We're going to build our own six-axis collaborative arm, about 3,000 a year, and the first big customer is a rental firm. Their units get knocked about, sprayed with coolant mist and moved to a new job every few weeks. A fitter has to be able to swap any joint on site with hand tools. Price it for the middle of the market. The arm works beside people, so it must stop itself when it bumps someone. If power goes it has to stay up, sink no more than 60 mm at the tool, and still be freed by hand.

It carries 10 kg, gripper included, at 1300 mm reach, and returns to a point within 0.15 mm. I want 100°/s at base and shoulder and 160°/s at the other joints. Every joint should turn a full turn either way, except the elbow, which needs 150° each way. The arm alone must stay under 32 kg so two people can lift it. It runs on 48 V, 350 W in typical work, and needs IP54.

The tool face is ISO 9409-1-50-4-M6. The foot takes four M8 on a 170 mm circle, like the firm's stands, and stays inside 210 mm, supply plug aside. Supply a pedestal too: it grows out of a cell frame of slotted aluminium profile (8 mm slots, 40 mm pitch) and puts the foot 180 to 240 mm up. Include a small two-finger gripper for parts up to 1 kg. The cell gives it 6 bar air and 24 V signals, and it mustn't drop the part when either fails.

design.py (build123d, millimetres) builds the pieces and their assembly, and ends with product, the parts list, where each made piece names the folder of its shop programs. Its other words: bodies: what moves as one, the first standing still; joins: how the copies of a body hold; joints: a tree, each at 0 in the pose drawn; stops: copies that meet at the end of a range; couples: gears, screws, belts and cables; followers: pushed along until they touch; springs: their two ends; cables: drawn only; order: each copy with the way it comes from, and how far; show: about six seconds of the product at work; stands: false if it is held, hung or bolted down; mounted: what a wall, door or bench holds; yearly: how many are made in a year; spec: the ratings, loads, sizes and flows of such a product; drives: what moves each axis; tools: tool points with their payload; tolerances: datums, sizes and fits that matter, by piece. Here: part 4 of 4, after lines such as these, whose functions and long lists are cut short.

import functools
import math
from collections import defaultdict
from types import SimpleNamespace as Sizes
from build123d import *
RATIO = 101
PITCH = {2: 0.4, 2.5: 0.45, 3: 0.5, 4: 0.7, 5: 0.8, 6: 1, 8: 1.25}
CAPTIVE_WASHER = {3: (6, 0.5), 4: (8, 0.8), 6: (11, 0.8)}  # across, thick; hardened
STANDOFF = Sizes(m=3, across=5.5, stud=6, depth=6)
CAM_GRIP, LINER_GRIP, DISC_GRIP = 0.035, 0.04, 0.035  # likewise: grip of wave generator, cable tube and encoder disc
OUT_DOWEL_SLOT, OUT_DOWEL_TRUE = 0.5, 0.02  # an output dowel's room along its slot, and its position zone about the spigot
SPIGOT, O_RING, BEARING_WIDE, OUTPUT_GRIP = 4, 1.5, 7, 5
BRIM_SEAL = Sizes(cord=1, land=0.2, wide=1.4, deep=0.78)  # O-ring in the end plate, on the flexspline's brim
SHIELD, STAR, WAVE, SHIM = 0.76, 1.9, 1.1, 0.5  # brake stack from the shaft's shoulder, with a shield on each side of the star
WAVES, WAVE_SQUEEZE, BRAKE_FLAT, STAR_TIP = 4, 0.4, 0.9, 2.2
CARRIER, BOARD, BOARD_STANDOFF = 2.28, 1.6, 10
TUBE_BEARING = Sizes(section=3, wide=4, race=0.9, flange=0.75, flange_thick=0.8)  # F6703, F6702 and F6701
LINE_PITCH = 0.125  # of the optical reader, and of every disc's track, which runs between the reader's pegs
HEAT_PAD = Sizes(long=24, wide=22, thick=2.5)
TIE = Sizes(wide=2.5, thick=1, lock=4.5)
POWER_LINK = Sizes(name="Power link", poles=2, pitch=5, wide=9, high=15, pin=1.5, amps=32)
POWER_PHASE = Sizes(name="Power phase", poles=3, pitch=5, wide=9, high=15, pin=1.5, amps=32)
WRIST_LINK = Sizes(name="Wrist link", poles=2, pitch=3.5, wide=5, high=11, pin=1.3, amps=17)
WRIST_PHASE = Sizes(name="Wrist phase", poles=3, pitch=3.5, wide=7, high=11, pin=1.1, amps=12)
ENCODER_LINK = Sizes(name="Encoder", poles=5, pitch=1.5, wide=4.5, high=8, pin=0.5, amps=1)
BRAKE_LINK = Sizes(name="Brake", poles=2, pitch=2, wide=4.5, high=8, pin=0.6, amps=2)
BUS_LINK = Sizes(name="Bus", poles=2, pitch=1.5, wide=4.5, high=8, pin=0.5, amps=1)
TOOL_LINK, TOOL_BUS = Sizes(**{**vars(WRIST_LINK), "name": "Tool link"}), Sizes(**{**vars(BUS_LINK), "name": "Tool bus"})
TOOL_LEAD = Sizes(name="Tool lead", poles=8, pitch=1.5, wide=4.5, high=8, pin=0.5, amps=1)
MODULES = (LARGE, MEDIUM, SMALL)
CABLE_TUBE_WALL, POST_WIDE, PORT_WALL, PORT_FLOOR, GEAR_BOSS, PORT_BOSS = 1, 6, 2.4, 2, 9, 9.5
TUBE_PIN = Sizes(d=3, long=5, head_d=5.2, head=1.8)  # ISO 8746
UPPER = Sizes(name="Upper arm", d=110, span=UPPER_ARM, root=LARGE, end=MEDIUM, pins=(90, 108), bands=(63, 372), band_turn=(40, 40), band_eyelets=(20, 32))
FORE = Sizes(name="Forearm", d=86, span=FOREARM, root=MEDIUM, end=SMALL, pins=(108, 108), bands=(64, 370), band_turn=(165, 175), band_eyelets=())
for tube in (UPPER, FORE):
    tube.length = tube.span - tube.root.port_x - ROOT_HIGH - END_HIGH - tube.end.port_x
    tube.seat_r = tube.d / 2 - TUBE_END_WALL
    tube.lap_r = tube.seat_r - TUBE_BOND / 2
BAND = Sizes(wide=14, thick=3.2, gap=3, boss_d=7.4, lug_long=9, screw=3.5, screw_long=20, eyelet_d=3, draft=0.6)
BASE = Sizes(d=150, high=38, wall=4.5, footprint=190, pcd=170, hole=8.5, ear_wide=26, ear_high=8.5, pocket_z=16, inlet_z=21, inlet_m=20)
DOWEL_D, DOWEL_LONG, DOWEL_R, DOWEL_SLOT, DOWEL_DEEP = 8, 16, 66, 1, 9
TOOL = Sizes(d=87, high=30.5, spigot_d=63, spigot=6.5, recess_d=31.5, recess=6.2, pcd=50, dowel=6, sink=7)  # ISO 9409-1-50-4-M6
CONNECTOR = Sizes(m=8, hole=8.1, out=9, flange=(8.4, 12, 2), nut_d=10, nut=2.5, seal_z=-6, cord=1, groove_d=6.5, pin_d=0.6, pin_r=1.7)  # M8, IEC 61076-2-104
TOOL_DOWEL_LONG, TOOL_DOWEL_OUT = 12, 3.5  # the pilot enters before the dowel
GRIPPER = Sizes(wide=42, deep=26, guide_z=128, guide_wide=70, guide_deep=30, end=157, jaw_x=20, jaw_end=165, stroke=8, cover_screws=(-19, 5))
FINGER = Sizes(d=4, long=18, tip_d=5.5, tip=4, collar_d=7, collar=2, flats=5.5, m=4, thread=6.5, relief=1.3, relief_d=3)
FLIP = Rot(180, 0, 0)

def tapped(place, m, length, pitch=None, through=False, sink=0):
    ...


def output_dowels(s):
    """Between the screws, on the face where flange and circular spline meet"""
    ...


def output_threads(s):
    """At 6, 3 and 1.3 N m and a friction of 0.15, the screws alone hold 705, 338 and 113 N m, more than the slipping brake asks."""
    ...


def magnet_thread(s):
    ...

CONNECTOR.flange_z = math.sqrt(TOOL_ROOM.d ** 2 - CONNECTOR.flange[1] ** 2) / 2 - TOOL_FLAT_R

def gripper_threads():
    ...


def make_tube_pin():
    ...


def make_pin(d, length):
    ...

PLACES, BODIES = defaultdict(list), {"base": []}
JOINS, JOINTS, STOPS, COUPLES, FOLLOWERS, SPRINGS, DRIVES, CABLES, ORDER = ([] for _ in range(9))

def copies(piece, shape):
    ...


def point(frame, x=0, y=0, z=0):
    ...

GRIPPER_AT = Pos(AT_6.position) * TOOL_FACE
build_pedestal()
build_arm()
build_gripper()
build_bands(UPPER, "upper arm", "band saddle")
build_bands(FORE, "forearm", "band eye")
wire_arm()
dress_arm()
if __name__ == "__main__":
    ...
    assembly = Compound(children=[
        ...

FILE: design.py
        *copies("Dowel 5x12", make_pin(5, 12)),  # Dowel 5x12
        *copies("Dowel 6x16", make_pin(6, 16)),  # Dowel 6x16
        *copies("Tube pin", make_tube_pin()),  # Tube pin
    ])


# ================================================================ product
def made(name, material, finish, **more):
    return name, {"folder": name.lower().replace(" ", "_"), "material": material, "finish": finish, **more}


def bought(name, sold_as, material, finish, grams, **more):
    return name, {"bought": sold_as, "material": material, "finish": finish, "grams": grams, **more}


def inside_threads(holes):
    return [{"male": False, "d": h.tap, "pitch": h.pitch, "from": point(h.place), "to": point(h.place, z=-h.length)} for h in holes]


def outside_thread(d, pitch, start, end):
    return [{"male": True, "d": d, "pitch": pitch, "from": [0, 0, start], "to": [0, 0, end]}]


GREY, BLUE, BAND_GREY, BRIGHT = "#4b4b50 paint", "#9fc3e3 plastic", "#a9bac8 plastic", "aluminium"
CAST, WROUGHT, EXTRUDED = "aluminium A380", "aluminium 6061-T6", "aluminium 6063-T6"
# Grams of bought pieces: large, medium, small
GRAMS = {"gear outer ring": (1180, 675, 295), "gear inner ring": (595, 238, 82), "circular spline": (585, 240, 105), "gear seal": (3, 2, 1),
         "flexspline": (182, 118, 53), "flexible bearing": (105, 50, 25), "wave generator": (139, 68, 29), "stator": (1180, 445, 185), "rotor": (475, 188, 75),
         "bearing inner ring": (14, 11, 9), "bearing outer ring": (19, 15, 13), "brake shim": (2.6, 1.8, 1.2), "bearing shim": (1.5, 1.2, 1),
         "wave washer": (3.6, 1.8, 0.8), "circlip": (3.2, 1.9, 1.3), "tube bearing inner ring": (1.6, 1.4, 1.1), "tube bearing outer ring": (2.8, 2.5, 2.2),
         "encoder ring": (24, 19, 14), "encoder disc": (12, 10.5, 8.5)}


def module_pieces(s):
    def unit(piece, sold_as, material, finish, **more):
        return bought(f"{s.name} {piece}", sold_as, material, finish, GRAMS[piece][MODULES.index(s)], **more)

    n = s.name
    gear = (f"strain wave reducer, high-torque hat type with crossed roller bearing, size {s.gear}, {RATIO} to 1, {s.gear_limits[0]} N m mean and "
            f"{s.gear_limits[1]} momentary, outer ring {s.gear_d} made and all holes and slots cut to order")
    tube_bearing = f"flanged thin section ball bearing {s.tube_d} x {2 * s.tube_bearing_r:g} x {TUBE_BEARING.wide}, shielded"
    motor = f"frameless torque motor {s.motor_d} x {s.stack}, bore {s.rotor_bore}, 48 V, {s.motor_torque} N m continuous"
    bearing = f"thin section ball bearing {s.journal} x {s.bearing_d} x {BEARING_WIDE}, sealed"
    grommet = f"slit strain relief grommet for three {s.tube_wire} wires and a {s.tube_d - 2 * CABLE_TUBE_WALL}"
    return [
        made(f"{n} housing", CAST, GREY), made(f"{n} lid", "PP", BLUE), made(f"{n} lid gasket", "foam", "black rubber"),  # closed-cell EPDM sponge
        made(f"{n} output flange", WROUGHT, BRIGHT), made(f"{n} end plate", WROUGHT, BRIGHT), made(f"{n} cable tube", EXTRUDED, BRIGHT),
        made(f"{n} motor shaft", "alloy steel 42CrMo4", "ground steel"), made(f"{n} brake shield", "phosphor bronze", "bronze"),
        made(f"{n} brake star", "spring steel", "blackened steel"), made(f"{n} carrier", "aluminium 5052-H32", BRIGHT),
        made(f"{n} drive board", "FR4", "green"), made(f"{n} sliding ring", "PTFE", "grey plastic", flexible=True), made(f"{n} flat ring", "rubber NBR", "black rubber"),
        made(f"{n} tube seal", "rubber NBR", "black rubber"),
        unit("gear outer ring", gear, "bearing steel", "steel"), unit("gear inner ring", gear, "bearing steel", "ground steel"),
        unit("circular spline", gear, "ductile iron", "grey steel", threads=inside_threads(output_threads(s))),
        unit("gear seal", gear, "rubber NBR", "black rubber"), unit("flexspline", gear, "alloy steel", "blackened steel"),
        unit("flexible bearing", gear, "bearing steel", "ground steel"), unit("wave generator", gear, "alloy steel", "grey steel"),
        unit("stator", motor, "laminated silicon steel, copper", "copper"), unit("rotor", motor, "steel ring with neodymium magnets", "nickel"),
        unit("bearing inner ring", bearing, "bearing steel", "ground steel"), unit("bearing outer ring", bearing, "bearing steel", "ground steel"),
        bought(f"{n} O-ring", f"O-ring {math.floor(2 * s.spigot_r - 2 * O_RING)} x {O_RING}", "rubber NBR", "black rubber", 0.4),
        bought(f"{n} brim O-ring", f"O-ring {s.race_d + 1} x {BRIM_SEAL.cord}", "rubber NBR", "black rubber", 0.3),
        unit("brake shim", f"shim ring DIN 988 {s.brake_d} x {2 * s.shim_r:g} x {SHIM}, chosen for a slip torque of {s.slip} N m", "spring steel", "steel"),
        unit("bearing shim", f"shim ring for a bearing's outer ring, {s.bearing_d - 5} x {s.bearing_d - 0.2} x {SHIM}", "spring steel", "steel"),
        unit("wave washer", f"heavy wave spring washer {2 * s.shim_r:g} x {s.brake_d + 0.4} x {s.wave_strip}, {WAVES} waves, {s.wave_force} N", "spring steel", "blackened steel", flexible=True),
        unit("circlip", f"shaft circlip DIN 471 {s.brake_d} x {s.clip.thick}, groove {s.clip.groove} x {s.clip.thick + 0.1:.1f}", "spring steel", "blackened steel"),
        unit("encoder disc", f"optical encoder disc on a press-on hub, bore {s.brake_d - 2} H6, {s.disc_lines} lines", "stainless steel 420", "chrome"),
        unit("encoder ring", f"magnetic encoder ring on a clamping hub, bore {s.tube_d}, absolute 18 bit", "steel", "blackened steel", threads=inside_threads([magnet_thread(s)])),
        *(unit(f"tube bearing {half} ring", tube_bearing, "bearing steel", "ground steel") for half in ("inner", "outer")),
        bought(f"{n} wire grommet", f"{grommet} tube end", "rubber NBR", "black rubber", round(s.tube_d ** 2 / 200, 1)),
        bought(f"{n} board grommet", f"{grommet} D-hole in a {BOARD} panel", "rubber NBR", "black rubber", round(s.tube_d ** 2 / 200, 1)),
        bought(f"{n} cable tie", f"cable tie {TIE.wide} x 100, nylon, 80 N", "PA6", "white plastic", 0.2, flexible=True)]


def output_flange_tolerances(s):
    """The dowel holes are placed from the spigot; the gear maker holds the slots as closely to the spigot's seat."""
    dowels = [{"at": point(place, z=-s.out_dowel[1] / 4), "size": "H7", "position": OUT_DOWEL_TRUE} for place in output_dowels(s)]
    return {"general": "ISO 2768-mK", "features": [*dowels, {"at": point(Pos(s.tube_d / 2, 0)), "size": "H7"}]}


def cable_tube_tolerances(s):
    """Its foot turns the output encoder's ring: H7/s6 in the flange, finely turned like the journal."""
    return {"general": "ISO 2768-mK", "features": [{"at": point(Pos((s.tube_d + LINER_GRIP) / 2, 0)), "size": "h6"}]}


CAP_SCREWS = [(2, 4), (2, 5), (2, 6), (2.5, 16), (3, 8), (3, 10), (3, 25), (4, 10), (4, 12), (4, 16), (4, 35), (4, 40), (5, 16), (5, 40), (6, 16), (8, 25)]
STANDOFFS = (10, 12, 15, 20, 25, 30, 35, 45)
PLUGS = (POWER_LINK, POWER_PHASE, WRIST_LINK, WRIST_PHASE, ENCODER_LINK, BRAKE_LINK, BUS_LINK, TOOL_LINK, TOOL_BUS, TOOL_LEAD)
SOLENOID_SOLD, GRIPPER_SOLD = "tubular push solenoid 15 ohm, 12 V pulsed, 2.4 W continuous with 1 N at the start and 3 N held, stroke 3", "pneumatic parallel gripper, double-acting cylinder with position sensor, 6 bar, 8 mm a jaw"

product = {
    "name": "Six-axis collaborative robot arm, 10 kg, 1300 mm",
    "yearly": 3000,
    "pieces": dict([
        *(piece for s in MODULES for piece in module_pieces(s)),
        made("Elbow counterpart", CAST, GREY), made("Base bracket", CAST, BRIGHT), made("Tool flange", WROUGHT, BRIGHT), made("Tool board", "FR4", "green"),
        *(made(f"{t.name} tube", EXTRUDED, "polished aluminium") for t in (UPPER, FORE)),
        *(made(f"{t.name} {piece}", WROUGHT, BRIGHT) for t in (UPPER, FORE) for piece in ("flange", "end ring")),
        *(made(name, "PA6", BAND_GREY) for name in ("Upper arm band half", "Upper arm band saddle", "Forearm band half", "Forearm band eye")),
        made("Brake pin", "alloy steel 42CrMo4", "blackened steel"), made("Brake spring", "spring steel", "steel"),
        made("Heat block", WROUGHT, BRIGHT), made("Wire guard", "PA6", "black plastic"),
        bought("Thermal pad", f"soft insulating thermal pad {HEAT_PAD.long} x {HEAT_PAD.wide} x {HEAT_PAD.thick}, conductivity 5, adhesive on one side", "silicone", "grey rubber", 4),
        made("Column", EXTRUDED, BRIGHT), made("Side post", EXTRUDED, BRIGHT), made("Tie plate", WROUGHT, BRIGHT), made("Mounting plate", WROUGHT, BRIGHT),
        made("Gripper adapter", WROUGHT, BRIGHT), made("Gripper bracket", WROUGHT, BRIGHT), made("Sleeve holder", "aluminium 5052-H32", BRIGHT),
        made("Finger", "alloy steel 42CrMo4", "nickel", threads=outside_thread(FINGER.m, PITCH[FINGER.m], -FINGER.relief, -FINGER.thread)),
        bought("Solenoid", SOLENOID_SOLD, "steel, copper", "zinc steel", 12), bought("Solenoid plunger", SOLENOID_SOLD, "steel", "steel", 2),
        bought("Optical reader", f"reflective optical encoder reader with two locating pegs, line pitch {LINE_PITCH}, 3.3 V", "plastic", "black plastic", 1),
        bought("Magnetic reader", "absolute magnetic encoder reader with two locating pegs, 3.3 V", "plastic", "dark green plastic", 2),
        *(bought(f"{k.name} {half}", f"keyed wire-to-board {half}, {k.poles} poles, pitch {k.pitch}, {k.amps} A", "PA6 with tinned brass contacts", finish, round(k.poles * k.pitch * k.wide / 80, 1))
          for k in PLUGS for half, finish in (("socket", "white plastic"), ("plug", "#d8d2b8 plastic"))),
        bought("Base connector", "round cable connector M20, 4 poles and screen, 48 V 30 A", "nickel-plated brass with a plastic hood", "#8d98a3 plastic", 60, threads=outside_thread(BASE.inlet_m, 1.5, 0, -8)),
        bought("Tool connector", "rear-mounting panel connector M8, 8 poles, with leads", "nickel-plated brass", "nickel", 6, threads=outside_thread(CONNECTOR.m, 1, -2, CONNECTOR.out)),
        bought("Connector nut", "round slotted ring nut M8 x 1 for a panel connector", "nickel-plated brass", "nickel", 0.5, threads=inside_threads([tapped(FLIP, CONNECTOR.m, CONNECTOR.nut, pitch=1)])),
        bought("Connector O-ring", f"O-ring 6 x {CONNECTOR.cord}", "rubber NBR", "black rubber", 0.1),
        bought("Connector cap", "screw cap for M8 connector", "aluminium", BRIGHT, 1, threads=inside_threads([tapped(FLIP, 8, 6, pitch=1)])),
        *(bought(half, "two-piece cable clamp block for 10 mm cable", "PP", "white plastic", grams) for half, grams in (("Cable clamp", 27), ("Cable clamp cap", 13))),
        bought("Slot nut", "slot nut M8 for groove 8", "steel", "zinc steel", 10, threads=inside_threads([tapped(Pos(), 8, 6.5)])),
        bought("Gripper cylinder", GRIPPER_SOLD, "aluminium", "black paint", 170, threads=inside_threads(gripper_threads())),
        bought("Gripper guide", GRIPPER_SOLD, "aluminium", "#45412f paint", 160),
        bought("Gripper jaw", GRIPPER_SOLD, "steel", "steel", 20, threads=inside_threads([tapped(Pos(0, 0, GRIPPER.jaw_end), FINGER.m, FINGER.thread + 1)])),
        bought("Valve block", "miniature bistable double-solenoid valve 5/2 on a manifold with a non-return valve in its inlet, push-in ports 4 mm, silenced exhaust, 24 V 1 W", "plastic", "black plastic", 30),
        *(bought(f"{s.name} flange screw", f"hexagon head screw M{s.m}x{s.screw} with hexagon socket and captive washer", "steel 10.9", "zinc steel", round(s.m ** 3 / 30, 1),
                 threads=outside_thread(s.m, PITCH[s.m], -1, CAPTIVE_WASHER[s.m][1] - s.screw)) for s in MODULES),
        *(bought(f"Standoff {n}", f"male-female hexagon standoff M3 x {n} + 6, 5.5 across flats, brass", "brass", "brass", round(0.22 * n, 1),
                 threads=outside_thread(3, 0.5, -0.75, -STANDOFF.stud) + inside_threads([tapped(Pos(0, 0, n), 3, STANDOFF.depth)])) for n in STANDOFFS),
        *((f"Screw M{m}x{n}", {"bought": f"ISO4762 M{m}x{n}"}) for m, n in CAP_SCREWS),
        *((f"Button screw M3x{n}", {"bought": f"ISO7380 M3x{n}", "finish": "stainless steel"}) for n in (6, 16, 20)),
        ("Button screw M8x16", {"bought": "ISO7380 M8x16", "finish": "blackened steel"}),
        ("Sunk screw M5x25", {"bought": "ISO10642 M5x25"}), ("Sunk screw M8x30", {"bought": "ISO10642 M8x30"}),
        ("Washer M8", {"bought": "ISO7089 M8"}), ("Band screw", {"bought": f"TAPPING {BAND.screw}x{BAND.screw_long}"}),
        ("Base dowel", {"bought": f"ISO2338 {DOWEL_D}x{DOWEL_LONG}"}),
        *((f"Dowel {d}x{n}", {"bought": f"ISO2338 {d}x{n}"}) for d, n in (s.out_dowel for s in MODULES)),
        bought("Tool dowel", f"diamond locating pin {TOOL.dowel} m6 x {TOOL_DOWEL_LONG}", "hardened steel", "ground steel", 2.4),
        bought("Tube pin", f"grooved pin {TUBE_PIN.d} x {TUBE_PIN.long}, round head, steel, ISO 8746", "steel", "zinc steel", 0.5)]),
    "bodies": BODIES, "joins": JOINS, "joints": JOINTS, "stops": STOPS, "couples": COUPLES, "followers": FOLLOWERS, "springs": SPRINGS, "drives": DRIVES,
    "tools": [{"on": "Tool flange-1", "at": point(GRIPPER_AT), "payload_kg": 10}],  # the arm's; this gripper's pins are for parts up to 1 kg
    # The rails, drivers and leads are listed under the heading "cables" above.
    "cables": CABLES,
    "order": ORDER,
    "tolerances": {**{f"{s.name} output flange": output_flange_tolerances(s) for s in MODULES},
                   **{f"{s.name} cable tube": cable_tube_tolerances(s) for s in MODULES}},
    "show": [
        {"move": {"base": 35, "shoulder": -20, "elbow": -16, "wrist 1": -36, "wrist 3": -35}, "seconds": 1.3},
        {"move": {"left jaw": GRIPPER.stroke, "right jaw": GRIPPER.stroke}, "seconds": 0.3},
        {"move": {"base": 0, "shoulder": -10, "elbow": 35, "wrist 1": 50, "wrist 2": 45, "wrist 3": 40}, "seconds": 1.4},
        {"move": {"base": -60, "shoulder": -45, "elbow": 25, "wrist 1": -20, "wrist 2": 0, "wrist 3": 60}, "seconds": 1.5},
        {"move": {"left jaw": 0, "right jaw": 0}, "seconds": 0.3},
        {"move": {"base": 0, "shoulder": 0, "elbow": 0, "wrist 1": 0, "wrist 3": 0}, "seconds": 1.3}],
    "stands": False,
    "mounted": ["Column-1", "Side post-1"],  # they run on into the cell's frame
    "spec": {"grams": 36200,  # 28.9 kg for the arm; 6.5 kg of pedestal and 0.8 kg of gripper are estimates
             "volts": 48, "watts": 350, "ip": 54, "loads": [{"on": "Tool flange-1", "newtons": 98, "way": [0, 0, -1], "at": point(GRIPPER_AT)}]},
}
